Our robotics laboratory studies how people and machines swing heavy objects, with a bowling ball as the test load.
We need a seven-axis robot arm on a column, for our own rooms and for partner laboratories.

1. Volume is ten a year. This is a premium research instrument: performance comes before price.
2. It carries a 7 kg bowling ball, 217 mm across, by two finger holes 20 mm wide at 30 mm centres. The ball is put on and taken off by hand.
3. The ball's centre must reach at least 1.0 m from the axis on which the arm turns at the column, at every height from 0.45 to 0.9 m.
4. The arm turns through at least 180° at the column. Moved one at a time, joints that turn the arm reach 100°/s, joints that raise it 80°/s and wrist joints 150°/s.
5. With the arm still, at any height, gravity may leave no more than 8 Nm to the motor of any joint that raises the arm, bare or with the ball. Changing between the two takes at most 10 s, without tools.
6. It stands free on a level floor that we may not drill. The stand and whatever steadies it fit in a 1.5 m square, and no single load to be carried exceeds 25 kg.
7. It runs from our 48 V, 10 A bench supply and talks to the host over CAN. The stop button must cut the drives and hold the arm where it is, without software.
8. Forces and torques at the tool are measured in all six directions. The tool face is ISO 9409-1-31.5-4-M5.
9. Students stand beside it. The long sides of its limbs must stay closed to fingers at every height.
10. It works indoors, in dry rooms.
11. The maker is a small prototype machine shop. It can't pay for moulds or casting patterns at this volume, and one fitter builds each arm at a bench.

# The design

**Gravity decides the layout**

The ball weighs 69 N. On an ordinary shoulder joint, 1.12 m back from the ball, it alone asks 77 Nm, and the figure changes whenever the elbow bends. No fixed balance can follow that.

So I raise the arm with two parallelograms in series. Each has links 250 mm between pivots, and upper and lower pivots 90 mm apart. The far side link stays upright, so the weight beyond it acts as if it hung on the far pivots, wherever the rest of the arm points. The ball then asks 69 × 0.25 = 17 Nm. The upright far link also keeps the second yaw axis upright, so neither yaw motor carries gravity. The chain is yaw, lift, yaw, lift, then three wrist axes.

I estimate the moving arm at 21 kg. With the ball, about 25 kg acts on the first far pivots: 25 × 9.81 × 0.25 = 61 Nm with the links level. The second parallelogram sees about 37 Nm. A counterweight for the first would be another 25 kg at the same radius, all of it to be swung. Springs do the work with little mass.

**Springs that know about the ball**

Two tension springs lie side by side in each parallelogram, from the far lower pivot's axis to an anchor near the near lower pivot. Lift grows with the anchor's height, so one adjustment serves the arm both bare and loaded.

The first pair has 6.5 mm VDSiCr wire on a 34 mm mean coil with 23 coils: 79,500 × 6.5⁴ / (8 × 34³ × 23) = 19.6 N/mm, over 450 N of initial tension. With the anchor at 26.5 mm and the links level, each pulls 1,232 N, and the pair gives 2 × 1,232 × 250 × 26.5 / 254 = 64 Nm. At 40° up it gives 41 Nm against 47 asked, so 6 Nm is left to the motor. About 27° down, the springs pull 6 Nm too much, and nowhere is the difference larger. The highest working stress is 0.408 MPa/N × 1,621 N = 661 MPa, against 792 MPa (45% of the wire's strength) for a steady load. Each lift cycles the springs, so the fatigue life of both pairs must still be worked out. The second pair has 5.5 mm wire.

Hooks would be the weak point of such springs. I screw each end over a grooved steel plug instead, and bolt the plugs to crossheads that turn in bushes.

The near crosshead rides on a slider, on a 14 mm rod and a self-locking Tr12x2 screw. A 60 rpm gearmotor drives the screw through 20 and 30 teeth: 40 rpm × 2 mm = 1.3 mm/s. Going from bare to ball takes 7.5 mm on the first parallelogram and 11 mm on the second, so 8.5 s. If the ball comes off first, the first springs over-lift by 64 − 44 = 20 Nm with the links level, and by 22 Nm a little below. That is just over the lift motor's 21 Nm rating, but only for those few seconds.

**Driving the lifts from inside the link**

A yaw unit laid across the pivot would be simplest. Its housing is 99 mm long, and there is 92 mm between the side link's cheeks, already filled by the spring adjuster. So the lift motor lies in the upper link and turns a 12x2 ball screw directly.

A nut pushing a plain crank would lose 23% of its lever at 40°. I put a Hoeken linkage with a 13 mm crank between them. The slider then moves 26 mm over 80°, a lever of about 18 mm throughout. The rated 21 Nm needs 1,170 N at the nut, about 0.41 Nm of motor torque with 90% efficiency; the motor gives 0.54. At the 60 Nm peak the nut carries 3.3 kN and the rocker's pin up to about twice that. So the upper link is solid around that pin, and bulkheads carry the load across to its ears.

**Yaw and wrist**

Both yaws use one unit: a frameless motor on a hollow shaft, an 80:1 strain-wave reducer, a brake and two encoders, rated 24 Nm with a 51 Nm peak. At full reach the overhung moment at the base is about 7 × 9.81 × 1.24 + 21 × 9.81 × 0.55 = 198 Nm. One bearing would take all of it. A fork with the reducer's crossed-roller bearing below and a 6805 above, about 0.1 m apart, turns it into 2 kN at each.

The three wrist units are smaller, at 100:1 and 19 Nm. The swing axis leaves the carrier 38° above level. At the worst angle the ball stands 0.282 m from that axis: 69 × cos 38° × 0.282 = 15.3 Nm. The pitch axis sees 69 × 0.184 = 12.7 Nm. A bought six-axis sensor sits between wrist and tool.

**Making ten**

At twenty links of each kind a year, castings don't pay. Links, forks, side links and housings are milled from 6061. The links' main pockets have corners of 7 mm or more, so a stout cutter can clear them. Shafts, slider and push rod are 7075; coupler, rocker and crank are 42CrMo4. Guards are laser-cut 5052, rounded covers are printed ABS, and the ball holder is printed PETG. Anodising and blackened steel are enough for dry rooms.

The stand is sawn 40-series profile: an 80 x 80 x 734 mm column with four 380 mm legs. Longer legs could replace ballast, but people walk there. I lay a 22.7 kg sandbag on each leg. On the leg alone, it would leave part of its weight on the floor until the leg had lifted. So a tray of 6.35 mm aluminium plate, 680 mm long and 440 mm wide, lies under leg and bag and carries all of it. Four countersunk screws hold it to the leg's slots, put in from below with the stand on its side. Over the line between two leg ends, ball and arm tip with about 14 kg·m. The two far bags resist with 2 × 22.7 × 0.54 = 24.5 kg·m. The stand alone, 35 kg with its trays, resists with about 10 kg·m and would go over.

**Cables, assembly and service**

The trunk cable passes down the hollow yaw shafts and runs in clips in the lower links. The springs leave it no way between them, so it loops under the first far link. The wrist's bus cable takes the second upper link. Each joint's motor has its own driver board behind it, and leads end in keyed plugs.

The stop button drops two relays in series. They remove the supply of gate drivers and brakes, so every brake closes.

The fitter builds each rotary unit on the bench, then each parallelogram with its springs slack. Only when forks and links are fast do two long screws draw the springs tight; the same screws let them off for service. A key reaches these screws only with the links about 35° up. With its springs slack, the bare arm there asks 44 × cos 35° = 36 Nm of a first lift brake that holds about 35, and could drop. So two hardened 5 mm pins first lock the first lower link to its near side link at 35°, one through each side. At 28 mm from the pivot they share 36 / 0.028 = 1.3 kN. Each is 32 mm long under its knob, which stops on the pivot cap and keeps the tip off the springs. The adjuster's thrust washers are pressed on separately, so no press force passes through the balls.

**Check against the brief**

1. Ten a year: suits the processes; not costed.
2. 7 kg ball: met on torque at the lift (6 of 21 Nm), pitch (12.7 of 19) and roll joints (69 × 0.135 = 9.3 of 19); to be tested at the wrist swing, which has little left for the wrist's own weight. The 19 mm pegs at 30 mm centres suit the holes' width and spacing, but run 48 mm off the ball's centre. Finger holes mostly aim nearer to it, so we must ask the laboratory for their direction, and may have to move the holder's seat. The pegs don't clamp the ball, so the controller must avoid attitudes in which it can slide off. Students stand within its fall, so a 25 mm webbing strap, 1 m long with a cam buckle, goes round the ball's middle and behind the holder. The holder's back slopes and would shed it, so a groove keeps it there. It is closed by hand while the springs adjust; whether that fits in the 10 s, and whether the strap stays on the polished ball in a swing, is to be tested.
3. Reach: met. 1.24 m with links level, 1.11 m at 0.45 m height.
4. Turn: met, 200°. The drives are rated for 120, 90 and 180°/s; to be tested. All joints at full power would exceed 480 W, so the controller must share it.
5. Gravity: 6 Nm by calculation, resting on estimated masses; to be tested. Change-over: 8.5 s for the springs, with the links near level; with the ball's strap, to be tested. At 40° down the springs can load the adjuster beyond its 1,650 N rating, so the controller must bring the links near level first.
6. Floor: met, about 1.4 m square over the trays. Heaviest load 22.7 kg, provided that the arm and the trays are taken off the stand to be carried. Stability is to be tested, with the ball swung.
7. Supply and CAN: planned, with a 10 A fuse and a three-pole socket, but the boards are drawn as blanks; their circuits must be designed and tested. Stop: the brakes hold 48 Nm at a yaw, about 35 at a lift and 30 at the wrist; to be tested.
8. Tool face: met, four M5 on 31.5 mm with a 40 mm spigot. Sensor: six directions, but the ball held still already puts 69 × 0.152 = 10.5 Nm on its 20 Nm. The hardest swing must be worked out, then limited to suit, or a stronger sensor fitted.
9. Fingers: met along the middle of each side, where skirts lap the guards by 6 mm with links level and more elsewhere. To be tested with a finger probe at the ends, where the side links swing; if it enters, guards and skirts must be longer.
10. Dry rooms: met.
11. Shop: met; no moulds or patterns.

Some weak spots stay open. No wrist joint has a mechanical stop of its own; stops must be added, to save the cables if the controller fails. With the anchor at its top and the link on its lower stop, the first springs clear the upper link by only about 0.15 mm. A longer stop sleeve must lower that top, which is 6 mm above the setting for the ball. The swing axis has 3.7 Nm left for the wrist's own weight, which must be summed from its parts before release, and which I want measured hot.

**What could still fall: ball, arm or stand**

The ball's strap and the two lock pins are loose parts in the arm's box; the model has the groove and the holes for them. The ball is never swung without its strap. No arm goes to a laboratory until strapped ball and stand have held through the hardest swings, with nobody near.

design.py (build123d, millimetres) builds the pieces and their assembly, and ends with product, the parts list, where each made piece names the folder of its shop programs. Its other words: bodies: what moves as one, the first standing still; joins: how the copies of a body hold; joints: a tree, each at 0 in the pose drawn; stops: copies that meet at the end of a range; loops: pins that close a linkage; couples: gears, screws, belts and cables; springs: their two ends; cables: drawn only; order: each copy with the way it comes from, and how far; show: about six seconds of the product at work; yearly: how many are made in a year; spec: the ratings, loads, sizes and flows of such a product; drives: what moves each axis; tools: tool points with their payload; tolerances: datums, sizes and fits that matter, by piece. Part 1 of 4:

FILE: design.py
"""A seven-axis, spring-balanced arm on a column."""
from collections import defaultdict
from functools import cache
from math import acos, atan2, cos, degrees, hypot, radians, sin, sqrt, tan
from typing import NamedTuple

from build123d import *


FORE, AFT, LEFT, RIGHT, UP, DOWN = (1, 0, 0), (-1, 0, 0), (0, 1, 0), (0, -1, 0), (0, 0, 1), (0, 0, -1)
SIDES = (1, -1)
PRESS = 0.02  # a pressed shaft is this much over its hole
GLUE = 0.04  # a bonded part is this much under its seat
RUN = 0.05  # a running shaft is this much under its hole
PIN_D, LINK_PIN_D, DOWEL_D = 8, 10, 5
DOWELS = {5: ("Dowel", 14), 4: ("Short dowel", 10), 3: ("Small dowel", 8)}  # diameter: piece, length
TIGHT = 0.01  # the seat of a pressed ring or rod is this much under it
LEAD_IN, FORK_LEAD_IN = 0.5, 1

BASE_HEADING = -30
YAW_POSE, LIFT_POSE = (-97, -58.5), (37, 33)
SWING_POSE, PITCH_POSE, ROLL_POSE = -33, 23, 118
PITCH_MIDDLE = 20  # from the tool hanging plumb, away from the carrier
ROLL_MIDDLE = 180  # the ball points away from the side arm; with a ball on, the controller keeps the roll within 120 degrees of here
YAW_RANGE = ((-97, 103), (-99, 99))  # the base yaw ends short of the head member, the middle yaw short of the first parallelogram's pivot caps
LIFT_RANGE, SWING_RANGE, PITCH_RANGE, ROLL_RANGE = 40, 90, 90, 170

# ---- Stand: 40-series profile, 8 mm slots
CELL, COLUMN_H, HEAD_L = 40, 740, 160
LEG_L = 380
SLOT_W, SLOT_LIP, SLOT_ROOM, SLOT_DEPTH, CORE_D = 8.2, 4.3, 20, 12.3, 6.8
PLATE_T, STAND_HOLE = 6.35, 8.5
COLUMN_L = COLUMN_H - PLATE_T  # column and legs stand on the bag trays; COLUMN_H is the column's top over the floor
BRACKET_LEG, BRACKET_T, BRACKET_BOLTS = 76.2, 9.53, (26, 60)
CORES = [(s * CELL / 2, t * CELL / 2) for s in SIDES for t in SIDES]  # end screws tie the cross member to the column
STAND_TOP = COLUMN_H + CELL
HEAD_X, HEAD_SHIFT = -62, 10
BASE_PLATE_T = 12.7
BASE_PLATE = [(-39, -40), (80, -40), (80, 62), (6, 104), (-39, 104)]
BASE_BOLTS = [(-31, 20), (46, 20), (69, 20), *((x, -20) for x in range(-28, 69, 32))]  # in both slots
LEGS = [("Square leg", 0, 2 * CELL), ("Flat leg", 90, CELL), ("Square leg", 180, 2 * CELL), ("Flat leg", 270, CELL)]  # heading, height
# Sandbag sections: along the bag, half width, height
BAG = [(-275, 40, 50), (-255, 68, 84), (-215, 112, 122), (-165, 156, 150), (-110, 182, 165), (-50, 194, 172), (10, 196, 176), (70, 194, 172), (130, 190, 158), (185, 182, 136), (230, 170, 106), (260, 156, 72), (275, 138, 34)]
BAGS = [(340, 15, -8, 1.25), (385, -15, -15, 1), (335, -15, -6, 1.1), (350, -15, 0, 0.95)]  # along and across its leg, turn, fullness
CREASES, CREASE_DEPTH = 11, 0.03
TRAY, TRAY_BOLTS = (690, 220), (140, 380)  # under each leg, as far as a bag's foot reaches: end, half width; screws along the leg

# ---- Skeleton
AXIS_X, SHOULDER_Z = 105, STAND_TOP + 50  # base axis; first lower pivot
LINK_L, SPACING = 250, 90
NEAR_OFFSET, FAR_OFFSET = 115, 100  # yaw axis to near pivots; far pivots to yaw axis

# ---- Base bracket, from the base axis at the height of the lower pivot
BASE_FLOOR = STAND_TOP + BASE_PLATE_T - SHOULDER_Z
BASE_TOP, BASE_HALF, BASE_WALL, BASE_SOLE = 102, 42, 7, 15
BASE_BACK, BASE_LEAN = -132, 7
BASE_FEET = [(x, y) for x in (-88, -114) for y in (-22, 22)]
SHEET_T = 1.52
POWER_BOARD, POWER_HOLES, POWER_Z = (64, 88), (44, 78), 26
POWER_PLUGS = {"supply": (-24, 24), "arm": (24, 24), "resistor": (-10, 37.5), "stop": (-26, -22), "host": (-9, -37), "bus": (8, -37)}
RESISTOR, RESISTOR_AT = (16, 21, 5), (20, 87)  # braking resistor; its screw in the front wall
SOCKETS = [(-18, 100), (18, 100), (0, 72)]  # across and up the cover
SOCKET_D, SOCKET_POLES = 16, {"Supply": 2, "Host": 3, "Stop": 6}

# ---- Tenon on which a yaw housing or the wrist carrier sits
TENON_HALF, TENON_IN, TENON_L, TENON_Z = 34, 26, 18, (-4, 84)
TENON_OUT = TENON_HALF - RUN  # the ribs have this play on each side between the ears
TENON_BOLT, TENON_BOLTS_Z, TENON_DOWELS_Z = 10, (6, 40, 74), (23, 57)
EAR_T, EAR_REACH = 6, 70
INLET_Z = 82  # where the harness enters a yaw housing


# ---- Rotary units; z runs from the output face toward the cap
class Unit(NamedTuple):
    gear_d: float
    gear_l: float
    nose_d: float
    out_d: float
    case_pcd: float
    case_count: int
    out_pcd: float
    out_m: int
    out_count: int
    stator_d: float
    stator_bore: float
    stator_l: float
    rotor_bore: float
    outer_d: float
    front: float
    back: float
    room_d: float
    cap_pcd: float

    @property
    def stator_z(self):
        return self.gear_l + 7

    @property
    def plate_z(self):
        return self.stator_z + self.stator_l + 1


# Size 20 and size 17 flat strain-wave units on 50 x 14 and 50 x 8 frameless motors
YAW = Unit(70, 30, 56, 48, 64, 12, 34, 5, 8, 50, 36.6, 23, 30, 80, 3, 102, 68, 74)
WRIST = Unit(62, 26.5, 48, 36, 56, 10, 27, 4, 6, 50, 36.6, 16.5, 30, 66, 24.5, 85, 54, 60.5)
ARM = WRIST._replace(back=79)  # the side arm's cover is hollow over its board
PILOT, NOSE_Z, CASE_Z, WAVE_L = 1.5, 3, 6, 8
AIR_GAP = 0.3
SHAFT_D, SHAFT_END, SHAFT_BORE, SHAFT_SHOULDER = 15, 14, 11, 17.4
ROTOR_BEARING, FORK_BEARING, SCREW_BEARING, PIVOT_BEARING = (15, 24, 5), (25, 37, 7), (8, 16, 5), (15, 32, 9)
THRUST_BEARING = (10, 30, 14.3)
BEARING_LIP = 21.5
TUBE_D, TUBE_BORE, TUBE_SEAT, TUBE_Z = 9.525, 7.75, 9.3, (2, 14)  # 3/8 inch tube, turned true at both seats
# Behind the motor, from the bearing plate's front face
REAR_D, REAR_T, REAR_BEARING_Z, WAVE_GAP = 51, 6, -1, 1
LEAD_NOTCH, WINDING_R = (18, 7), 20.5  # the notch's root radius and width; where the phases leave the stator
BRAKE_D, BRAKE_L, BRAKE_BORE, BRAKE_HUB = 48, 14, 19, (6.4, 11.9)
SHAFT_TAIL, RING_FACE, BOARD_Z = 16.5, 23.1, 24.5
MOTOR_RING, OUTPUT_RING, OUTPUT_SEAT = (30.6, 37.4), 30, (17, 22)  # the motor ring's steel cup shields the output disc inside it
BOARD_D, BOARD_HOLE, BOARD_T, BOARD_PCD = 50, 11, 1.6, 42
# Side-entry sockets: the middle's radius and angle, and the way that the mouth faces
DRIVER_PLUGS = {"power in": (19.5, 91, 271), "bus in": (21, 50, 230), "adjuster": (21, 21.5, 201.5), "power out": (19.5, 269, 89), "bus out": (21, 309.5, 129.5), "encoder": (21.4, 338.5, 158.5),
                "motor": (11, 180, 180), "brake": (20.8, 140, 230)}
PLUG_MOUTH, PLUG_Z, CORE_D_POWER, CORE_D_BUS = 4, 1.1, 1.4, 1
YAW_CAP_T, CAP_HOLE, SERVICE = 4, 18, (44, 94, 41)  # cover: width, height, distance from the axis
YAW_BACK = -YAW.outer_d / 2 - 1  # the flat between a yaw housing's ears
SERVICE_WINDOW = (16, 26, 86)  # behind the cover, onto the board: width, height, centre

# ---- Side links, from the lower pivot
CHEEK_IN, CHEEK_OUT, CHEEK_R, PAD_Y, PAD_D = 46, 52, 22, 60, 26
NEAR_BACK, NEAR_KNEE, NEAR_BACK_HALF = -64, -33, 30
FORK_Z, FORK_T, FORK_R, FORK_STEP, FORK_TONGUE = (-8, 99), 10, 36, -24, (-9.5, 10)
FORK_BOLTS = [(x, s * y) for x, y in ((-31, 45), (-58, 19)) for s in SIDES]
FORK_THREAD = 13
FORK_BOSS, FORK_DOWELS, FORK_FLOAT = 6, [(-46, s * 37.3) for s in SIDES], 0.5  # the upper bearing floats along the cap's spigot
YAW_Z = FORK_Z[0] - PILOT
FAR_WALL = (24, FAR_OFFSET - EAR_REACH)
FAR_WINDOW = (24, 42, 42)  # width, height, centre
DRAW_SLOT = (9.6, 23, 15)  # in line with each spring, for its draw screw and the key: width, height, centre
FAR_PAD, FAR_PAD_Z = 4, 66  # the wall is thicker behind the crank
FAR_FOOT, FAR_FOOT_Z = 18, 32  # and between the lower pivots, which take the springs' thrust: its inner face and top
LUG_HALF, LUG_R, LUG_FOOT, LUG_BOLTS_Z = 10, 11, 15, (-9, 9)

# ---- Links, from the near pivot
BOSS_R, EAR_IN, EAR_OUT, HULL_HALF = 25, 61, 73, 66
HULL_END, HULL_ROUND, HULL_SINK = 30, 22, 0.3
BLEND_X, BLEND_R, CORNER_R = 62, 30, 7
LOWER_RIM, LOWER_FLOOR, LOWER_FILLET, LOWER_IN = 14, 2.5, 17, 60.2  # walls
UPPER_RIM, UPPER_DECK, UPPER_FILLET = -20, 5, 16
TROUGH_HALF, TROUGH_WALL, TROUGH_FLOOR, TROUGH_BOTTOM, TROUGH_X = 28, 3, -20, -24, (34, 239)
RELIEF_X, RELIEF_DEPTH = 59, 1  # the trough's underside steps up over the springs' near ends, which come closest with the lift on its lower stop
ROCKER_SLOT_X, ROCKER_LUG_TOP = 208, -1  # the trough is solid from the ledge to the rocker's slot
# A bulkhead in each side channel takes the rocker pin's load across to the ears; its notch lets the far link's cheek, the skirt and the guard pass
BULKHEAD_X, BULKHEAD_NOTCH = (195, 205), (44, -12)  # notch: from this y outward, up to this z
BULKHEAD_WAY, BULKHEAD_WAY_D = (-39, -4), 6  # for the wrist's bus cable: y, z; diameter
CHANNEL_END = BULKHEAD_X[0] - UPPER_FILLET  # from here the channel's fillet turns round its end
LEDGE_X, LEDGE_TOP = (178, 186), -12  # stops the carriage 5 degrees past the lift's range, as the screw bearing's cap does the other way
PIVOT_LIP, SPACER_LIP, SPACER_FLANGE = 28, (20.6, 1.5), (24, 0.9)  # diameter and thickness: the flange keeps the spacer between lip and bearing
CAP_D, CAP_BORE, CAP_T, CAP_PCD, CAP_STEP = 49, 27, 3, 40, (32, 0.8)
STUB_HEAD, STUB_DEPTH = 20, 6
LOCK_D, LOCK_AT, LOCK_LIFT = 5.2, (27, 9), 35  # for two loose pins that lock a lower link while its springs are slack: hole, place in the link, lift
GUARD = [(34, 1), (216, 1), (216, 18), (238, 27), (238, 48), (12, 48), (12, 27), (34, 18)]  # clear of the upper pivots until the lift is on its stop
GUARD_BOLTS, CLINCH_HOLE = [(x, 7) for x in (75, 125, 175)], 4.2
# The skirt hangs inside the upper link and laps the guard at every lift, so that the side never opens
SKIRT = [(23, -48), (227, -48), (227, -22), (216, -16), (186, -16), (186, -1), (64, -1), (64, -16), (34, -16), (23, -22)]
SKIRT_BOLTS, STANDOFF_L = [(x, -z) for x, z in GUARD_BOLTS], 6
# Hump sections: along the link, half width, height over the deck
HUMP = [(22, 22, 9), (27, 29, 14), (36, 31, 16), (70, 31, 15), (120, 31, 15), (150, 31, 15), (175, 31, 18), (205, 31, 26), (220, 31, 27.5)]
HUMP_WALL, HUMP_BRIM = 2.4, 40
HUMP_BOLTS = [(x, s * 35.5) for x in range(45, 206, 40) for s in SIDES]

# ---- Lift actuator and Hoeken linkage
ACTUATOR_X, ACTUATOR_Z, LIFT_HOUSING_D, LIFT_STATOR_Z = 100, 8, 55, 19
LIFT_PLATE_Z = LIFT_STATOR_Z + YAW.stator_l + 1
LIFT_FEET, LIFT_DOWELS = ([(s * 22, z) for z in heights for s in SIDES] for heights in ((6, 34), (14,)))
BALL_SCREW, BALL_LEAD, BALL_SCREW_L, JOURNAL_L = 12, 2, 77, 30
NUT_D, NUT_L, NUT_FLANGE, NUT_PCD = 20, 19, (37, 24, 5), 29
SLIDER_X, SLIDER_HALF, SLIDER_TOP = (-12, 18.5), 19, 13
RAIL, RAIL_X, RAIL_PITCH, CARRIAGE, CARRIAGE_HOLES = (74, 24, 8), 140.5, 40, (46, 40, 14), (7.5, 14)
CRANK, CRANK_TILT, ROD_L = 13, 30, 66
GROUND, BAR = 2 * CRANK, 2.5 * CRANK
COUPLER_BEARING, ROCKER_BEARING, NEEDLE_PLAY = (LINK_PIN_D, 14, 10), (PIN_D, 12, 8), 0.005  # the pins are graded to this play
CUP_OVERSIZE = 0.03
EYE_R, COUPLER_R, BAR_T, FORK_GAP, FORK_HALF = 9, (10, 12), COUPLER_BEARING[2], 5.2, 10
ROD_WIDE, TRUNNION_L, ROCKER_PIN_L = (19.5, 27.5), 16, 60
CRANK_FOOT, CRANK_BOLTS = (7, 19, 72, 112), [(s * 14, z) for z in (79, 106) for s in SIDES]  # thickness, half width, bottom, top
CRANK_DOWELS = [(s * 14, 92.5) for s in SIDES]

# ---- Balance springs and their adjusters
# Close-wound springs without hooks: each end is screwed over a grooved plug, and the plugs are bolted to two crossheads that turn in bushes
# First pair: oil-tempered EN 10270-2 VDSiCr wire, 1760 MPa at least; stress-relieved, shot-peened while stretched, and preset. Second pair: EN 10270-1 DH wire. Both are listed as spring steel
SPRING_BORE, SPRING_Y, SPRING_WIRE, SPRING_COILS = (27.5, 26), 21, (6.5, 5.5), (23, 23)
SPRING_TENSION = (450, 0)  # initial tension of the finished spring, in N: it pulls with this plus its rate times its stretch
SPRING_PRESET = 260  # the length that a first spring is drawn to, before its initial tension is gauged
PLUG_NOSE, PLUG_PITCH, PLUG_TURNS, PLUG_ROOM = (21.5, 11), 7, 2.5, (16, 16)
PLUG_ROOT, PLUG_GROOVE = (3.8, 3.5), (2.2, 60)  # the groove's root width for each wire; its depth and angle
SPRING_PLUGS, PLUG_RUN_OUT = ("Large spring plug", "Spring plug"), (2.5, 0)  # the large plug's thin ridge runs out in a chamfer at the shoulder
PLUG_L = PLUG_NOSE[1] + PLUG_TURNS * PLUG_PITCH
ANCHOR_X, ANCHOR_D, ANCHOR_L, ANCHOR_FLATS, DRAW_L = -3, 12, 56, 8, 70
ANCHOR_POSE, ANCHOR_RANGE = (19, 13), (4.5, 32.5)  # height over the far anchor
GUIDE_X, GUIDE_D, GUIDE_SINK, LEAD_X, LEAD_D, LEAD_PITCH = -20, 14, 6, -39, 12, 2
ANCHOR_HALF_H, LEAD_NUT_D = 12.5, 16
BUSH_D, MAGNET, SENSOR_X = 10, (6, 3), (GUIDE_X + LEAD_X) / 2
ANCHOR_SENSOR, SENSOR_FEET = (8, 52, 12, 3), (24.5, 32)  # width, height, distance from the middle, foot
GEARMOTOR, GEARMOTOR_PCD, GEARMOTOR_SHAFT, SHAFT_FLAT = (22, 56), 17, 6, 0.5
BELT_SPAN, BELT_TURN, BELT_SLIDE = 28.1, 21, 1  # the motor plate slides this far each way to tension the belt
GEARMOTOR_AT = (LEAD_X + BELT_SPAN * sin(radians(BELT_TURN)), -BELT_SPAN * cos(radians(BELT_TURN)))
MOTOR_PLATE, MOTOR_PLATE_BOLTS = (41, 24, 3.04), [(s * 16, 0) for s in SIDES]
PULLEY_D, PULLEY_Z, PULLEY_L, BELT_W, BELT_T = (19.1, 28.65), FORK_Z[1] + FORK_T + 3.5, 17, 9, 1.2
BELT_COVER, BELT_COVER_BOLTS = (23.6, 18.8, 24), [(-39, 24), (-59, -30)]  # radius at the motor and at the screw, height

# ---- Harness
TRUNK_D, WRIST_TRUNK_D, CLIP_Z, CLIPS_X = 5, 3.5, 5, (60, 190)
YAW_CLIP_Z = 20  # the trunk loops under the first far link, clear of the springs, to a clip on the middle yaw housing's back
CABLE_HOLE, CABLE_BUSH_BORE = 12, 9.5

# ---- Wrist
SLANT, SLANT_AT = 52, (113, 13)  # the carrier's face; where the swing axis leaves it
SLANT_SPAN, CARRIER_HALF, CARRIER_FLOOR = (-108, 33), 40, (-19, -15)
CARRIER_INLET, CARRIER_INLET_D = 88, 14
CARRIER_BOLTS, CARRIER_DOWELS = ([(x, s * 37) for x in row for s in SIDES] for row in ((-96, -58, -20, 18), (-39,)))
SWING_PAD, SWING_PAD_HALF, SWING_PAD_Z = 35, 18, 55
PITCH_AT = (67, 92)  # the pitch axis: out from the swing axis, and along it
ARM_Z, ARM_R, ARM_FLOOR, ARM_WALL = 59, 28, 63, 5.5
ARM_WAY, ARM_WAY_D = 19.5, 6  # cable hole from the swing housing
ARM_WAY_Z, ARM_RISER = SWING_PAD_Z + ARM_WAY, (8, 32)  # the cable rises round the board's edge in a notch: width, reach
ARM_END = (-PITCH_AT[0], PITCH_AT[1] - SWING_PAD_Z)
ARM_BOLTS, ARM_DOWELS = ([(x, y) for x in (-13, 13) for y in row] for row in ((-9, 9), (0,)))
ARM_COVER_H, ARM_COVER_ROOM = 10, 7
KNUCKLE, KNUCKLE_T = (50, 54), 10
BOX_NEAR, BOX_FAR, BOX_HALF, BOX_ROUND, BOX_AXIS = 39, -50, 33, 14, 34
BOX_BOLTS = [(x, s * 28) for x in (-40, 33) for s in SIDES]
BOX_RIBS, BOX_RIB, BOX_RIB_Z = range(-24, 19, 6), (3.175, 1.5), (32, 62)  # cooling grooves in both sides: where, width and depth, ends
BOX_SEAM_X, BOX_SEAM = -31, (1.191, 0.5)
FLANGE_D, FLANGE_T, SENSOR_L, SENSOR_PCD = 50, 6, 16, 42
SENSOR_SLOT = 3.6  # the sensor has a hole for one dowel and a slot of this length for the other
TOOL_PCD, TOOL_PILOT, TOOL_SPIGOT, TOOL_PIN = 31.5, 20, (40, 6), (5, 5)  # ISO 9409-1-31.5-4-M5: 20 H7 recess, 40 h8 spigot, 5 H7 pin hole on +x
# Ball holder: z from the sensor's face, x toward the ball
TOOL_REGISTER = TOOL_SPIGOT[0] + 0.4  # the printed recess for the sensor's spigot
TOOL_SKIRT, TOOL_FACE, TOOL_HALF, TOOL_NECK, TOOL_TIP, TOOL_TIP_R = -21, 30, 40, 29, 72, 34
TOOL_BACK = [(-30, 14), (8, TOOL_TIP), (18, TOOL_TIP + TOOL_TIP_R)]  # x, z
TOOL_LEDGES = (32, 66)
TOOL_HOLES = [(-9, 94), (9, 94), (23, 60)]  # y, z
STRAP_GROOVE = (12, 46, 73)  # across the back, for the ball's strap: floor, bottom, top
PEG_D, PEG_L, PEG_AT, BALL_R, BALL_Z, BALL_SINK = 19, 42, (15, 22), 108.5, 70, 4
BALL_AT = (TOOL_FACE + BALL_R - BALL_SINK, 0, BALL_Z)  # middle of a bowling ball on the pegs


# ---- Holes: one table a piece, which also places the screws
class Holes(NamedTuple):
    kind: str
    d: float
    depth: float
    along: tuple
    mouths: list
    through: bool = False
    sink: float = 0
    recess: tuple = (0, 0)


PITCH = {2.5: 0.45, 3: 0.5, 4: 0.7, 5: 0.8, 6: 1, 8: 1.25}
CLEARANCE = {2.5: 2.9, 3: 3.4, 4: 4.5, 5: 5.5, 6: 6.6, 8: 9}
HEAD_ROOM = {2.5: 5, 3: 6, 4: 8, 5: 9.5}
POINT = tan(radians(31))  # height of a drill's point over its radius


def tapped(m, depth, along, mouths, through=False):
    return Holes("tapped", m, depth, along, mouths, through)


def clear(m, depth, along, mouths, sunk=False, recess=0):
    return Holes("drilled", CLEARANCE[m], depth, along, mouths, True, 2.24 * m * sunk, (HEAD_ROOM[m], recess) if recess else (0, 0))


def drilled(d, depth, along, mouths):
    return Holes("drilled", d, depth, along, mouths, True)


def reamed(d, depth, along, mouths):
    return Holes("reamed", d, depth, along, mouths, True, d + 2 * 0.3)


def pinned(d, depth, along, mouths, through=True):
    """Reamed undersize, so that a ground pin or a drawn cup presses in."""
    return Holes("reamed", d - PRESS, depth, along, mouths, through, d + 2 * 0.3)


def seat(d, depth, along, mouths, through=False):
    return Holes("bored", d, depth, along, mouths, through, d + 2 * LEAD_IN)


def ring(pcd, count, z, start=0, centre=(0, 0)):
    turns = [radians(start + 360 * k / count) for k in range(count)]
    return [(centre[0] + pcd / 2 * cos(t), centre[1] + pcd / 2 * sin(t), z) for t in turns]


def level(points, z):
    return [(x, y, z) for x, y in points]


def inward(side):
    return (0, -side, 0)


def point(frame, *p):
    return tuple((frame * Pos(*p)).position)


def way(frame, v):
    return tuple(Vector(point(frame, *v)) - frame.position)


def turned(p, angle):
    c, s = cos(radians(angle)), sin(radians(angle))
    return p[0] * c - p[1] * s, p[0] * s + p[1] * c


def linkage(lift):
    """The Hoeken linkage's pins in the upper link's side view: crank, rocker root, knee, tracer, slider."""
    crank = Vector(LINK_L, 0) + Vector(turned((CRANK, 0), CRANK_TILT - lift))
    root = Vector(LINK_L, 0) - Vector(turned((GROUND, 0), CRANK_TILT))
    chord = crank - root
    knee = root + Vector(turned(tuple(chord.normalized() * BAR), degrees(acos(chord.length / 2 / BAR))))
    tracer = knee * 2 - crank
    slider = Vector(tracer.X - sqrt(ROD_L**2 - (tracer.Y - ACTUATOR_Z) ** 2), ACTUATOR_Z)
    return crank, root, knee, tracer, slider


ROCKER_ROOT = linkage(0)[1]
CRANK_PIN = (linkage(0)[0].X - LINK_L, SPACING + linkage(0)[0].Y)
BASE = Pos(AXIS_X, 0, SHOULDER_Z) * Rot(0, 0, BASE_HEADING)
BASE_COVER = Location(Plane((BASE_BACK, 0, BASE_FLOOR), RIGHT, (-cos(radians(BASE_LEAN)), 0, sin(radians(BASE_LEAN)))))
COVER_H = (BASE_TOP - BASE_FLOOR) / cos(radians(BASE_LEAN))
COVER_BOLTS = [(s * (BASE_HALF - BASE_WALL / 2), 8 + k * (COVER_H - 16) / 5) for k in range(6) for s in SIDES]
POWER_BOLTS = [(s * POWER_HOLES[0] / 2, t * POWER_HOLES[1] / 2) for s in SIDES for t in SIDES]
BASE_INSIDE = -EAR_REACH - 8
POWER_BOARD_AT = Location(Plane((BASE_INSIDE - 8, 0, POWER_Z), RIGHT, AFT))
RESISTOR_SEAT = BASE * Location(Plane((BASE_INSIDE, *RESISTOR_AT), RIGHT, AFT))
SLANT_FACE = Pos(SLANT_AT[0], 0, SLANT_AT[1]) * Rot(0, SLANT, 0)
SERVICE_BOLTS = [(s * 12, t * (SERVICE[1] / 2 - 12)) for s in SIDES for t in SIDES]
SERVICE_Z = (YAW.front + YAW.back) / 2
ARM_TURN = degrees(atan2(ARM_END[1], ARM_END[0]))
ARM_COVER_BOLTS = [turned((WRIST.cap_pcd / 2, 0), ARM_TURN + a) for a in (-110, 110)] + [tuple(Vector(ARM_END) + Vector(turned((ARM_R - 3, 0), ARM_TURN + a)))[:2] for a in (-80, 80)]
ARM_TAPER = 90 - degrees(acos((WRIST.outer_d / 2 - ARM_R) / hypot(*ARM_END)))
ARM_INLET = Rot(0, 0, ARM_TURN + ARM_TAPER) * Location(Plane((hypot(*ARM_END) / 2, -WRIST.outer_d / 2, ARM_FLOOR + 8.5), FORE, RIGHT))
KNUCKLE_BOLTS = (-17, 17)
NUT_BOLTS = [turned((NUT_PCD / 2, 0), a) for a in (30, 150, 210, 330)]
MOTOR_SEAT = Pos(*GEARMOTOR_AT) * Rot(0, 0, BELT_TURN)  # its y points at the lead screw
STUB_TOP, PAD_FACE = EAR_OUT + CAP_T, FAR_WALL[1] + FAR_PAD


def tenon_bolts(root):
    return [tapped(5, TENON_OUT - TENON_IN, inward(s), [(root + TENON_BOLT, s * TENON_OUT, z) for z in TENON_BOLTS_Z], True) for s in SIDES]


def tenon_dowels(root):
    return [pinned(DOWEL_D, TENON_OUT - TENON_IN, inward(s), [(root + TENON_BOLT, s * TENON_OUT, z) for z in TENON_DOWELS_Z]) for s in SIDES]


def ear_dowels(root, drop=0):
    return [reamed(DOWEL_D, EAR_T, inward(s), [(root + TENON_BOLT, s * (TENON_HALF + EAR_T), z - drop) for z in TENON_DOWELS_Z]) for s in SIDES]


def ear_bolts(root, drop=0):
    return [clear(5, EAR_T, inward(s), [(root + TENON_BOLT, s * (TENON_HALF + EAR_T), z - drop) for z in TENON_BOLTS_Z]) for s in SIDES]


def stub_seats():
    mouths = lambda s, y: [(0, s * y, z) for z in (0, SPACING)]
    return [h for s in SIDES for h in (seat(PIVOT_BEARING[0], STUB_DEPTH + 0.5, inward(s), mouths(s, PAD_Y)), tapped(5, PAD_Y - STUB_DEPTH - 0.5 - CHEEK_IN, inward(s), mouths(s, PAD_Y - STUB_DEPTH - 0.5), True))]


def pivot_seats():
    return [h for s in SIDES for h in (
        seat(PIVOT_BEARING[1], PIVOT_BEARING[2], inward(s), [(x, s * EAR_OUT, 0) for x in (0, LINK_L)]),
        tapped(3, 6.5, inward(s), [(x + u, s * EAR_OUT, v) for x in (0, LINK_L) for u, v, _ in ring(CAP_PCD, 4, 0)]))]


def lock_holes(outside, inside, lift=0):
    x, z = turned(LOCK_AT, lift)
    return [drilled(LOCK_D, outside - inside, inward(s), [(x, s * outside, z)]) for s in SIDES]


def motor_seats(unit, front):
    """Reducer pilot and its screws from the front; bearing plate, stator and front bearing from behind."""
    return [seat(unit.gear_d, unit.gear_l - front, UP, [(0, 0, front)]),
            tapped(3, 7.5, UP, ring(unit.case_pcd, unit.case_count, unit.gear_l, 180 / unit.case_count)),
            seat(REAR_D, REAR_T, DOWN, [(0, 0, unit.plate_z + REAR_T)])._replace(sink=(REAR_D + 2 * LEAD_IN) * (unit is YAW)),
            Holes("bored", unit.stator_d, unit.stator_l + 1, DOWN, [(0, 0, unit.plate_z)]),
            seat(ROTOR_BEARING[1] - TIGHT, ROTOR_BEARING[2], DOWN, [(0, 0, unit.stator_z - 1)])]


def output_seat(unit, thick, z, along=UP, centre=(0, 0)):
    """Pilot, screws and cable hole of a plate that a reducer's output stands on; z is its other face."""
    face = z + along[2] * thick
    return [clear(unit.out_m, thick - PILOT, along, ring(unit.out_pcd, unit.out_count, z, 180 / unit.out_count, centre), sunk=True),
            seat(unit.out_d, PILOT, (0, 0, -along[2]), [(*centre, face)]),
            drilled(CABLE_HOLE, thick - PILOT, along, [(*centre, z)])]


HOLES = {
    "Column": [tapped(8, 18, DOWN, level(CORES, COLUMN_L))],
    "Cross member": [drilled(7, CELL - 2 * SLOT_DEPTH, RIGHT, [(y, CELL / 2 - SLOT_DEPTH, HEAD_L / 2 + x) for x, y in CORES])],
    "Head member": [drilled(STAND_HOLE, 2 * CELL, RIGHT, [(0, CELL, HEAD_L / 2 + HEAD_SHIFT + s * CELL / 2) for s in SIDES])],
    "Foot bracket": [drilled(STAND_HOLE, BRACKET_T, along, [place(u, s * CELL / 2) for u in BRACKET_BOLTS for s in SIDES])
                     for along, place in ((AFT, lambda u, y: (BRACKET_T, y, u)), (DOWN, lambda u, y: (u, y, BRACKET_T)))],
    "Bag tray": [clear(8, PLATE_T, UP, [(x, s * CELL / 2, 0) for x in TRAY_BOLTS for s in SIDES], sunk=True)],
    "Base plate": [clear(8, BASE_PLATE_T, UP, [(*point(BASE, x, y, 0)[:2], 0) for x, y in BASE_FEET], sunk=True), clear(8, BASE_PLATE_T, UP, level(BASE_BOLTS, 0))],
    "Base bracket": [*tenon_bolts(-EAR_REACH), tapped(8, BASE_SOLE, UP, level(BASE_FEET, BASE_FLOOR), True),
                     drilled(14, 8, AFT, [(-EAR_REACH, 0, INLET_Z)]),
                     tapped(3, 8, AFT, [(-EAR_REACH, y, POWER_Z + z) for y, z in POWER_BOLTS], True),
                     tapped(3, 6.5, way(BASE_COVER, DOWN), [point(BASE_COVER, x, y, 0) for x, y in COVER_BOLTS]), *tenon_dowels(-EAR_REACH),
                     tapped(3, 8, AFT, [(-EAR_REACH, *RESISTOR_AT)], True)],
    "Yaw housing": [*motor_seats(YAW, YAW.front), tapped(3, 7.5, DOWN, ring(YAW.cap_pcd, 6, YAW.back, 30)), *ear_bolts(-EAR_REACH, YAW_Z),
                    drilled(12, 8, FORE, [(YAW_BACK, 0, INLET_Z - YAW_Z)]),
                    *(drilled(11, (YAW.back - YAW.front) / 2, along, [(-33.5, s * 31, z) for s in SIDES]) for along, z in ((UP, YAW.front), (DOWN, YAW.back))),
                    tapped(2.5, 5.5, AFT, [(SERVICE[2], y, SERVICE_Z + z) for y, z in SERVICE_BOLTS]), *ear_dowels(-EAR_REACH, YAW_Z)],
    "Yaw cap": [clear(3, YAW_CAP_T, DOWN, ring(YAW.cap_pcd, 6, YAW_CAP_T, 30))],
    "Bearing plate": [tapped(2.5, REAR_T, DOWN, ring(BOARD_PCD, 3, REAR_T), True)],
    "Near side link": [*stub_seats(), tapped(5, FORK_THREAD, UP, level(FORK_BOLTS, FORK_Z[0])), tapped(5, FORK_THREAD, DOWN, level(FORK_BOLTS, FORK_Z[1])),
                       *(pinned(4, 5, along, level(FORK_DOWELS, z), False) for along, z in zip((UP, DOWN), FORK_Z)), *lock_holes(CHEEK_OUT, CHEEK_IN, LOCK_LIFT)],
    "Far side link": [*stub_seats(), *tenon_bolts(FAR_WALL[1]),
                      clear(5, PAD_FACE - FAR_WALL[0], AFT, [(PAD_FACE, y, z) for y, z in CRANK_BOLTS]),
                      clear(5, FAR_WALL[1] - FAR_FOOT, AFT, [(FAR_WALL[1], 0, z) for z in LUG_BOLTS_Z]),
                      reamed(DOWEL_D, PAD_FACE - FAR_WALL[0], AFT, [(PAD_FACE, y, z) for y, z in CRANK_DOWELS]), *tenon_dowels(FAR_WALL[1])],
    "Lower fork": [*output_seat(YAW, FORK_T, -FORK_T, centre=(-NEAR_OFFSET, 0)), clear(5, FORK_T, UP, level(FORK_BOLTS, -FORK_T), recess=5.5),
                   seat(GUIDE_D - TIGHT, GUIDE_SINK, DOWN, [(GUIDE_X, 0, 0)]), seat(SCREW_BEARING[1] - TIGHT, SCREW_BEARING[2], DOWN, [(LEAD_X, 0, 0)]),
                   reamed(BUSH_D, FORK_T - SCREW_BEARING[2], DOWN, [(LEAD_X, 0, -SCREW_BEARING[2])]), reamed(4, FORK_T, UP, level(FORK_DOWELS, -FORK_T)),
                   tapped(3, FORK_T, UP, [(SENSOR_X, y, -FORK_T) for y in SENSOR_FEET], True)],
    "Upper fork": [clear(5, FORK_T, DOWN, level(FORK_BOLTS, FORK_T), recess=5.5), seat(FORK_BEARING[1] - TIGHT, FORK_BEARING[2], UP, [(-NEAR_OFFSET, 0, 0)]),
                   seat(GUIDE_D, GUIDE_SINK, UP, [(GUIDE_X, 0, 0)]), seat(SCREW_BEARING[1] - TIGHT, SCREW_BEARING[2], UP, [(LEAD_X, 0, 0)]),
                   reamed(BUSH_D, FORK_T - SCREW_BEARING[2], UP, [(LEAD_X, 0, SCREW_BEARING[2])]),
                   tapped(3, FORK_T, DOWN, [point(MOTOR_SEAT, x, y, FORK_T) for x, y in MOTOR_PLATE_BOLTS], True),
                   tapped(3, FORK_T, DOWN, level(BELT_COVER_BOLTS, FORK_T), True), reamed(4, FORK_T, DOWN, level(FORK_DOWELS, FORK_T))],
    "Motor plate": [clear(3, MOTOR_PLATE[2], DOWN, ring(GEARMOTOR_PCD, 2, MOTOR_PLATE[2], 90), sunk=True)],
    "Lower link": [*pivot_seats(), *(clear(3, HULL_HALF - LOWER_IN, inward(s), [(x, s * HULL_HALF, z) for x, z in GUARD_BOLTS], sunk=True) for s in SIDES), *lock_holes(EAR_OUT, LOWER_IN)],
    "Upper link": [*pivot_seats(), tapped(3, UPPER_DECK, DOWN, level(HUMP_BOLTS[:-2], BOSS_R), True),
                   clear(5, TROUGH_FLOOR - TROUGH_BOTTOM, UP, [(ACTUATOR_X - z, y, TROUGH_BOTTOM) for y, z in LIFT_FEET], sunk=True),  # flush over the springs
                   clear(4, TROUGH_FLOOR - TROUGH_BOTTOM, UP, [(RAIL_X + s * RAIL_PITCH / 2, 0, TROUGH_BOTTOM) for s in SIDES]),
                   drilled(PIN_D + 0.5, EAR_OUT - EAR_IN, RIGHT, [(ROCKER_ROOT.X, EAR_OUT, ROCKER_ROOT.Y)]),
                   pinned(PIN_D, 2 * (TROUGH_HALF + TROUGH_WALL), RIGHT, [(ROCKER_ROOT.X, TROUGH_HALF + TROUGH_WALL, ROCKER_ROOT.Y)])._replace(sink=0),
                   reamed(DOWEL_D, TROUGH_FLOOR - TROUGH_BOTTOM, UP, [(ACTUATOR_X - z, y, TROUGH_BOTTOM) for y, z in LIFT_DOWELS]),
                   drilled(5, EAR_OUT - EAR_IN, LEFT, [(ROCKER_ROOT.X, -EAR_OUT, ROCKER_ROOT.Y)]),  # a drift drives the rocker pin back out through the other ear
                   *(clear(3, HULL_HALF - EAR_IN, inward(s), [(x, s * HULL_HALF, z) for x, z in SKIRT_BOLTS], sunk=True) for s in SIDES),
                   tapped(3, 7.5, DOWN, level(HUMP_BOLTS[-2:], BOSS_R)),
                   drilled(BULKHEAD_WAY_D, BULKHEAD_X[1] - BULKHEAD_X[0] + 2, AFT, [(BULKHEAD_X[1] + 1, *BULKHEAD_WAY)])],
    "Pivot cap": [clear(3, CAP_T, DOWN, ring(CAP_PCD, 4, CAP_T), sunk=True)],
    "Lift housing": [seat(THRUST_BEARING[1], THRUST_BEARING[2], UP, [(0, 0, 0)]), tapped(3, 6.5, UP, ring(CAP_PCD, 4, 0)),
                     seat(REAR_D, REAR_T, DOWN, [(0, 0, LIFT_PLATE_Z + REAR_T)]), Holes("bored", YAW.stator_d, YAW.stator_l + 1, DOWN, [(0, 0, LIFT_PLATE_Z)]),
                     tapped(5, 7.5, FORE, [(TROUGH_FLOOR - ACTUATOR_Z, y, z) for y, z in LIFT_FEET]),
                     pinned(DOWEL_D, 11, FORE, [(TROUGH_FLOOR - ACTUATOR_Z, y, z) for y, z in LIFT_DOWELS], False)],
    "Lift slider": [seat(NUT_D, SLIDER_X[1] - SLIDER_X[0], AFT, [(SLIDER_X[1], 0, 0)], True), tapped(3, 6, AFT, [(SLIDER_X[1], y, z) for y, z in NUT_BOLTS]),
                    clear(3, SLIDER_TOP + ACTUATOR_Z - TROUGH_FLOOR - CARRIAGE[2], DOWN, [(s * CARRIAGE_HOLES[0], t * CARRIAGE_HOLES[1], SLIDER_TOP) for s in SIDES for t in SIDES], recess=5),
                    pinned(PIN_D, 2 * SLIDER_HALF, RIGHT, [(0, SLIDER_HALF, 0)])],
    "Push rod": [pinned(ROCKER_BEARING[1], 2 * ROD_WIDE[1], RIGHT, [(0, ROD_WIDE[1], 0)]), pinned(LINK_PIN_D, 2 * FORK_HALF, RIGHT, [(ROD_L, FORK_HALF, 0)])],
    "Coupler": [pinned(COUPLER_BEARING[1], BAR_T, DOWN, [(k * BAR, 0, BAR_T) for k in range(3)])],
    "Rocker": [pinned(ROCKER_BEARING[1], 2 * FORK_HALF, RIGHT, [(0, FORK_HALF, 0)]), pinned(LINK_PIN_D, 2 * FORK_HALF, RIGHT, [(BAR, FORK_HALF, 0)])],
    "Crank": [tapped(5, CRANK_FOOT[0], AFT, [(FAR_WALL[0], y, z) for y, z in CRANK_BOLTS], True), pinned(LINK_PIN_D, 2 * FORK_HALF, RIGHT, [(CRANK_PIN[0], FORK_HALF, CRANK_PIN[1])])._replace(sink=0),
              pinned(DOWEL_D, CRANK_FOOT[0], AFT, [(FAR_WALL[0], y, z) for y, z in CRANK_DOWELS])],
    "Anchor lug": [tapped(5, 9.5, AFT, [(FAR_FOOT, 0, z) for z in LUG_BOLTS_Z]), reamed(ANCHOR_D + 2, 2 * LUG_HALF, RIGHT, [(0, LUG_HALF, 0)])],
    "Anchor slider": [reamed(ANCHOR_D + 2, 2 * LUG_HALF, RIGHT, [(ANCHOR_X, LUG_HALF, 0)]),
                      *(reamed(d, 2 * ANCHOR_HALF_H, DOWN, [(x, 0, ANCHOR_HALF_H)]) for d, x in ((GUIDE_D + 2, GUIDE_X), (LEAD_NUT_D, LEAD_X)))],
    "Anchor pin": [clear(5, ANCHOR_FLATS, AFT, [(ANCHOR_FLATS / 2, 0, s * SPRING_Y) for s in SIDES])],
    **dict.fromkeys(SPRING_PLUGS, [tapped(5, PLUG_ROOM[1], UP, [(0, 0, 0)], True)._replace(sink=7)]),
    "Wrist carrier": [*ear_bolts(FAR_WALL[1]), tapped(3, 7.5, way(SLANT_FACE, DOWN), [point(SLANT_FACE, x, y, -PLATE_T) for x, y in CARRIER_BOLTS]),
                      drilled(CARRIER_INLET_D, CARRIER_FLOOR[1] - CARRIER_FLOOR[0], UP, [(CARRIER_INLET, 0, CARRIER_FLOOR[0])]), *ear_dowels(FAR_WALL[1]),
                      pinned(3, 4, way(SLANT_FACE, DOWN), [point(SLANT_FACE, x, y, -PLATE_T) for x, y in CARRIER_DOWELS], False)],
    "Carrier plate": [*output_seat(WRIST, PLATE_T, -PLATE_T), clear(3, PLATE_T, DOWN, level(CARRIER_BOLTS, 0)), reamed(3, PLATE_T, DOWN, level(CARRIER_DOWELS, 0))],
    "Swing housing": [*motor_seats(WRIST, WRIST.front), tapped(2.5, 6, DOWN, ring(WRIST.cap_pcd, 6, WRIST.back, 0)),
                      tapped(5, 7.5, RIGHT, [(x, SWING_PAD, SWING_PAD_Z - y) for x, y in ARM_BOLTS]), drilled(ARM_WAY_D, 10, RIGHT, [(0, SWING_PAD, ARM_WAY_Z)]),
                      pinned(4, 6, RIGHT, [(x, SWING_PAD, SWING_PAD_Z - y) for x, y in ARM_DOWELS], False)],
    "Swing cap": [clear(2.5, 2, DOWN, ring(WRIST.cap_pcd, 6, 2, 0))],
    "Side arm": [*motor_seats(WRIST, WRIST.front), clear(5, ARM_FLOOR - ARM_Z, DOWN, [(ARM_END[0] + x, ARM_END[1] + y, ARM_FLOOR) for x, y in ARM_BOLTS]),
                 drilled(ARM_WAY_D, ARM_FLOOR - ARM_Z, DOWN, [(ARM_END[0], ARM_END[1] - ARM_WAY, ARM_FLOOR)]), tapped(2.5, 6, DOWN, level(ARM_COVER_BOLTS, ARM.back)),
                 drilled(ARM_WAY_D, ARM_WALL + 0.5, way(ARM_INLET, DOWN), [point(ARM_INLET, 0, 0, 0)]),
                 reamed(4, ARM_FLOOR - ARM_Z, DOWN, [(ARM_END[0] + x, ARM_END[1] + y, ARM_FLOOR) for x, y in ARM_DOWELS])],
    "Knuckle": [*output_seat(WRIST, KNUCKLE_T, PILOT - KNUCKLE_T), *(tapped(4, 7.5, inward(s), [(x, s * (KNUCKLE[1] / 2 - RUN), PILOT - KNUCKLE_T / 2 - 0.5) for x in KNUCKLE_BOLTS]) for s in SIDES)],
    "Wrist box": [*motor_seats(WRIST, NOSE_Z), tapped(2.5, 6, DOWN, level(BOX_BOLTS, WRIST.back)),
                  *(clear(4, BOX_HALF - KNUCKLE[1] / 2, inward(s), [(BOX_NEAR + KNUCKLE_T / 2 - 0.5, s * BOX_HALF, BOX_AXIS - x) for x in KNUCKLE_BOLTS], sunk=True) for s in SIDES)],
    "Sensor flange": [output_seat(WRIST, FLANGE_T + PILOT, -FLANGE_T)[0], tapped(4, FLANGE_T + PILOT, UP, ring(SENSOR_PCD, 3, -FLANGE_T, 60), True),
                      pinned(3, FLANGE_T + PILOT, UP, ring(SENSOR_PCD, 3, -FLANGE_T)[:2])],
    "Ball holder": [reamed(TOOL_PIN[0], 10, UP, [(TOOL_PCD / 2, 0, 0)])._replace(through=False)],
}


# ---- Modelling helpers
def spun(profile):
    """A solid of revolution about z from (radius, z) points."""
    return Solid.revolve(Face(Wire.make_polygon([(r, 0, z) for r, z in profile])), 360, Axis.Z)


def hole_shape(h):
    r, edge = h.d / 2, (h.sink - h.d) / 2
    start = -0.4 * h.through
    if h.recess[0]:
        mouth = [(h.recess[0] / 2, start), (h.recess[0] / 2, h.recess[1]), (r, h.recess[1])]
    else:
        mouth = [(h.sink / 2, 0), (r, edge)] if h.sink else [(r, 0)]
    end = [(r, h.depth), (0, h.depth)]
    if h.kind == "tapped" and not h.through:
        core, deep = r - PITCH[h.d] / 2, h.depth + 2 * PITCH[h.d]
        end = [(r, h.depth), (core, h.depth), (core, deep), (0, deep + core * POINT)]
    elif h.kind == "reamed" and not h.through:
        end = [(r, h.depth + 1.2), (0, h.depth + 1.2 + r * POINT)]
    return spun([(0, mouth[0][1]), *mouth, *end])


def drill(holes):
    for h in holes:
        add([Plane(mouth, z_dir=h.along) * hole_shape(h) for mouth in h.mouths], mode=Mode.SUBTRACT)


def outline(points):
    """A face through (x, y) or (x, y, corner radius) points."""
    face = Face(Wire.make_polygon([p[:2] for p in points]))
    face = face if face.normal_at().Z > 0 else Face(Wire.make_polygon([p[:2] for p in points[::-1]]))
    for x, y, *radius in points:
        if radius:
            face = face.fillet_2d(radius[0], [face.vertices().sort_by_distance((x, y, 0))[0]])
    return face


def mirrored(half):
    """The whole outline from its half on the +y side."""
    return half + [(x, -y, *r) for x, y, *r in half[::-1] if y]


def belt_line(a, ra, b, rb):
    """The face that a taut line round two circles encloses."""
    a, b = Vector(a), Vector(b)
    lean, along = degrees(acos((ra - rb) / (b - a).length)), tuple((b - a).normalized())
    on = lambda centre, r, angle: centre + Vector(turned(along, angle)) * r
    return Face(Wire([Edge.make_three_point_arc(on(a, ra, lean), on(a, ra, 180), on(a, ra, -lean)), Edge.make_line(on(a, ra, -lean), on(b, rb, -lean)),
                      Edge.make_three_point_arc(on(b, rb, -lean), on(b, rb, 0), on(b, rb, lean)), Edge.make_line(on(b, rb, lean), on(a, ra, lean))]))


def across(y):
    """The side view's plane at y: x forward, z up. It extrudes toward -y."""
    return Plane.XZ.offset(-y)


def block(x, y, z, mode=Mode.ADD):
    add(Solid.make_box(x[1] - x[0], y[1] - y[0], z[1] - z[0], Plane((x[0], y[0], z[0]))), mode=mode)


def bore(d, z0, z1, at=(0, 0), mode=Mode.SUBTRACT):
    add(Solid.make_cylinder(d / 2, z1 - z0, Plane((*at, z0))), mode=mode)


def lathe_part(profile, holes=()):
    with BuildPart() as part:
        with BuildSketch(Plane.XZ):
            add(outline(profile))
        revolve(axis=Axis.Z)
        drill(holes)
    return part.part


def sleeve(inside, outside, z0, z1, edge=0.0):
    ri, ro = inside / 2, outside / 2
    if not edge:
        return [(ri, z0), (ro, z0), (ro, z1), (ri, z1)]
    bore_side = [(ri + edge, z1), (ri, z1 - edge), (ri, z0 + edge), (ri + edge, z0)] if ri else [(0, z1), (0, z0)]
    return [(ro - edge, z0), (ro, z0 + edge), (ro, z1 - edge), (ro - edge, z1), *bore_side]

def sheet_part(face, thickness, cutouts=(), holes=()):
    """A flat piece on z = 0; cutouts are (diameter, centres)."""
    with BuildPart() as part:
        with BuildSketch():
            add(face)
            for d, centres in cutouts:
                with Locations(centres):
                    Circle(d / 2, mode=Mode.SUBTRACT)
        extrude(amount=thickness)
        drill(holes)
    return part.part


def rounded_box(w, h, r, centre=(0, 0)):
    return outline([(centre[0] + s * w / 2, centre[1] + t * h / 2, r) for s, t in ((1, 1), (-1, 1), (-1, -1), (1, -1))])


# ---- Stand
def profile_section(across_cells, deep_cells):
    """Outline and voids of a slotted profile; x spans across_cells."""
    rim = []
    for k in range(4):
        cells, out = (across_cells, deep_cells * CELL / 2) if k % 2 == 0 else (deep_cells, across_cells * CELL / 2)
        slot = [(SLOT_W / 2, 0), (SLOT_W / 2, SLOT_LIP), (SLOT_ROOM / 2, SLOT_LIP), (SLOT_ROOM / 2, 6.5), (4.5, SLOT_DEPTH)]
        edge = [(-cells * CELL / 2 + 3, 0)]
        for centre in ((n - (cells - 1) / 2) * CELL for n in range(cells)):
            edge += [(centre - u, v) for u, v in slot] + [(centre + u, v) for u, v in slot[::-1]]
        edge += [(cells * CELL / 2 - 3, 0), (cells * CELL / 2 - 0.9, 0.9)]
        rim += [turned((u, v - out), 90 * k) for u, v in edge]
    quarter = [(13, 6), (7.5, 12.5), (7.5, 17.5)] if across_cells != deep_cells else [(37.5, 7.5), (32.5, 7.5), (26, 13), (16, 13), (13, 16), (13, 26), (7.5, 32.5), (7.5, 37.5)]
    void = mirrored(quarter + [(-x, y) for x, y in quarter[::-1]])
    cores = [((i - (across_cells - 1) / 2) * CELL, (j - (deep_cells - 1) / 2) * CELL) for i in range(across_cells) for j in range(deep_cells)]
    return rim, void if across_cells >= deep_cells else [turned(p, 90) for p in void], cores


def profile(across_cells, deep_cells, length, holes=()):
    rim, void, cores = profile_section(across_cells, deep_cells)
    with BuildPart() as part:
        with BuildSketch():
            add(outline(rim))
            add(outline(void), mode=Mode.SUBTRACT)
            with Locations(cores):
                Circle(CORE_D / 2, mode=Mode.SUBTRACT)
        extrude(amount=length)
        drill(holes)
    return part.part


def make_column():
    return profile(2, 2, COLUMN_L, HOLES["Column"])


def make_square_leg():
    return profile(2, 2, LEG_L)


def make_flat_leg():
    return profile(2, 1, LEG_L)


def make_cross_member():
    return profile(2, 1, HEAD_L, HOLES["Cross member"])


def make_head_member():
    return profile(1, 2, HEAD_L, HOLES["Head member"])


PLATE_GRID = [((i - 1.5) * CELL, s * CELL / 2) for i in range(4) for s in SIDES]


def make_joining_plate():
    return sheet_part(rounded_box(HEAD_L, 2 * CELL, 2), PLATE_T, [(STAND_HOLE, PLATE_GRID + [(0, 0)])])


def make_foot_bracket():
    with BuildPart() as part:
        extrude(across(CELL) * outline([(0, 0), (BRACKET_LEG, 0), (BRACKET_LEG, BRACKET_T), (BRACKET_T, BRACKET_T), (BRACKET_T, BRACKET_LEG), (0, BRACKET_LEG)]), 2 * CELL)
        drill(HOLES["Foot bracket"])
    return part.part


def make_base_plate():
    return sheet_part(outline([(*p, 5) for p in BASE_PLATE]), BASE_PLATE_T, holes=HOLES["Base plate"])


def make_bag_tray():
    """Pointed between its neighbours; the column stands on the four tips."""
    end, half = TRAY
    return sheet_part(outline(mirrored([(10, 9), (half + 1, half), (end, half, 20)])), PLATE_T, holes=HOLES["Bag tray"])


# ---- Base
def tenon(root):
    """Two ribs, each with a lead-in for the ear that goes over it."""
    tip = root + TENON_L
    for s in SIDES:
        rib = [(root, TENON_IN), (tip, TENON_IN), (tip, TENON_OUT - FORK_LEAD_IN), (tip - FORK_LEAD_IN, TENON_OUT), (root, TENON_OUT)]
        extrude(Plane.XY.offset(TENON_Z[0]) * outline([(x, s * y) for x, y in rib]), TENON_Z[1] - TENON_Z[0])


def make_base_bracket():
    lean = (BASE_TOP - BASE_FLOOR) * tan(radians(BASE_LEAN))
    with BuildPart() as part:
        extrude(across(BASE_HALF) * outline([(BASE_BACK, BASE_FLOOR), (-EAR_REACH, BASE_FLOOR), (-EAR_REACH, BASE_TOP, 12), (BASE_BACK + lean, BASE_TOP)]), 2 * BASE_HALF)
        tenon(-EAR_REACH)
        room = BASE_TOP - BASE_WALL - BASE_FLOOR - BASE_SOLE
        extrude(Plane.YZ.offset(BASE_INSIDE) * rounded_box(2 * (BASE_HALF - BASE_WALL), room, CORNER_R + 1.5, (0, BASE_TOP - BASE_WALL - room / 2)), BASE_BACK - BASE_INSIDE, mode=Mode.SUBTRACT)
        drill(HOLES["Base bracket"])
    return part.part


def make_base_cover():
    return sheet_part(rounded_box(2 * BASE_HALF, COVER_H - 2, 3, (0, COVER_H / 2)), SHEET_T, [(CLEARANCE[3], COVER_BOLTS), (SOCKET_D + 0.2, SOCKETS)])


def make_power_board():
    return sheet_part(rounded_box(*POWER_BOARD, 3), BOARD_T, [(3.2, POWER_BOLTS)])


# ---- Rotary units
def motor_room(unit):
    """What the seats leave between them: the board's room, the relief under the windings and the bearing's lip."""
    bore(unit.room_d, unit.plate_z + REAR_T, unit.back)
    bore(unit.stator_d - 4, unit.stator_z - 1, unit.stator_z)
    bore(BEARING_LIP, unit.gear_l, unit.stator_z)


def make_yaw_housing():
    r, (width, _, flat) = YAW.outer_d / 2, SERVICE
    with BuildPart() as part:
        with BuildSketch(Plane.XY.offset(YAW.front)):
            Circle(r)
            add(outline(mirrored([(flat, width / 2), turned((r, 0), degrees(atan2(width / 2, flat) + acos(r / hypot(flat, width / 2))))])))
            add(outline(mirrored([(0, r), (-EAR_REACH, r), (-EAR_REACH, TENON_HALF + FORK_LEAD_IN), (FORK_LEAD_IN - EAR_REACH, TENON_HALF), (YAW_BACK, TENON_HALF, 8.5), (YAW_BACK, 0)])))
        extrude(amount=YAW.back - YAW.front)
        for z in ((YAW.front, TENON_Z[0] - YAW_Z), (TENON_Z[1] - YAW_Z, YAW.back)):
            block((-EAR_REACH, YAW_BACK), (-r, r), z, Mode.SUBTRACT)
        motor_room(YAW)
        extrude(Plane.YZ.offset(flat) * rounded_box(*SERVICE_WINDOW[:2], 5, (0, SERVICE_WINDOW[2])), -12, mode=Mode.SUBTRACT)
        drill(HOLES["Yaw housing"])
    return part.part


def make_service_cover():
    return sheet_part(rounded_box(SERVICE[0], SERVICE[1], 3), SHEET_T, [(CLEARANCE[2.5], SERVICE_BOLTS)])


def yaw_cap_profile():
    shoulder, spigot, pilot = FORK_Z[1] - YAW_Z - YAW.back, FORK_BEARING[0] / 2 - 0.01, YAW.room_d / 2 - RUN / 2
    shoulder, top = shoulder - FORK_FLOAT, shoulder + FORK_BEARING[2]
    return [(CAP_HOLE / 2, top - 1), (CAP_HOLE / 2, 0), (pilot - 3, 0), (pilot - 3, -2), (pilot - LEAD_IN, -2), (pilot, LEAD_IN - 2), (pilot, 0), (YAW.outer_d / 2, 0),
            (YAW.outer_d / 2, YAW_CAP_T - LEAD_IN), (YAW.outer_d / 2 - LEAD_IN, YAW_CAP_T), (spigot + 1.8, YAW_CAP_T), (spigot + 1.8, shoulder), (spigot, shoulder),
            (spigot, top - LEAD_IN), (spigot - LEAD_IN, top), (CAP_HOLE / 2 + 1, top)]


def make_yaw_cap():
    return lathe_part(yaw_cap_profile(), HOLES["Yaw cap"])


def shaft_tail(plate_z, seat_r):
    """From the rotor's seat back: bearing shoulder and seat, and the end that brake hub and encoder ring are pressed onto, against a shoulder."""
    journal, end, bearing, hub = (SHAFT_D + TIGHT) / 2, (SHAFT_END + 2 * PRESS) / 2, plate_z + REAR_BEARING_Z, plate_z + BRAKE_HUB[0]
    return [(seat_r, bearing - 1.5), (SHAFT_SHOULDER / 2, bearing - 0.5), (SHAFT_SHOULDER / 2, bearing), (journal, bearing), (journal, bearing + ROTOR_BEARING[2]), (journal - 0.1, hub), (end, hub),
            (end, plate_z + SHAFT_TAIL - 0.3), (end - 0.3, plate_z + SHAFT_TAIL), (SHAFT_BORE / 2, plate_z + SHAFT_TAIL)]


def rotor_span(stator_z, stator_l):
    return stator_z + 2, stator_z + stator_l - 2


def rotor_shaft_profile(unit):
    journal, end, seat_r = (SHAFT_D + PRESS / 2) / 2, (SHAFT_END - GLUE) / 2, (unit.rotor_bore - GLUE) / 2
    tip, shoulder, rotor = unit.gear_l - 1 - WAVE_L, unit.stator_z - 1, rotor_span(unit.stator_z, unit.stator_l)[0]
    return [(SHAFT_BORE / 2, tip), (end - 0.3, tip), (end, tip + 0.3), (end, unit.gear_l - 1), (journal - 0.2, unit.gear_l - 1), (journal, unit.gear_l), (journal, shoulder), (SHAFT_SHOULDER / 2, shoulder),
            (SHAFT_SHOULDER / 2, shoulder + 1), (seat_r + 1, shoulder + 1), (seat_r + 1, rotor), (seat_r, rotor), *shaft_tail(unit.plate_z, seat_r)]


def make_yaw_shaft():
    return lathe_part(rotor_shaft_profile(YAW))


def make_wrist_shaft():
    return lathe_part(rotor_shaft_profile(WRIST))


def tube_profile(unit):
    """Pressed into the reducer's output; the output encoder's disc is pressed onto its other end."""
    seat_r, (foot, sunk), (neck, top) = (TUBE_SEAT + PRESS) / 2, TUBE_Z, (unit.plate_z + z for z in OUTPUT_SEAT)
    return [(TUBE_BORE / 2, foot), (seat_r - 0.3, foot), (seat_r, foot + 0.3), (seat_r, sunk), (TUBE_D / 2, sunk + 1), (TUBE_D / 2, neck - 1), (seat_r, neck), (seat_r, top - 0.3), (seat_r - 0.3, top), (TUBE_BORE / 2, top)]


def make_yaw_tube():
    return lathe_part(tube_profile(YAW))


def make_wrist_tube():
    return lathe_part(tube_profile(WRIST))


def bearing_plate_profile():
    """The rear bearing slides in it, against a wave spring."""
    r, housing, deep = (REAR_D + 2 * PRESS) / 2, (ROTOR_BEARING[1] + 0.03) / 2, REAR_BEARING_Z + ROTOR_BEARING[2] + WAVE_GAP
    return [(housing + LEAD_IN, 0), (r - 0.3, 0), (r, 0.6), (r, REAR_T), (BEARING_LIP / 2, REAR_T), (BEARING_LIP / 2, deep), (housing, deep), (housing, LEAD_IN)]


def make_bearing_plate():
    root, width = LEAD_NOTCH
    with BuildPart() as part:
        add(lathe_part(bearing_plate_profile(), HOLES["Bearing plate"]))
        block((-REAR_D, -root), (-width / 2, width / 2), (0, REAR_T), Mode.SUBTRACT)  # way for the phases
    return part.part


BOARD_BOLTS = [p[:2] for p in ring(BOARD_PCD, 3, 0)]


def make_driver_board():
    return sheet_part(Face(Wire.make_circle(BOARD_D / 2)), BOARD_T, [(BOARD_HOLE, [(0, 0)]), (2.7, BOARD_BOLTS)])
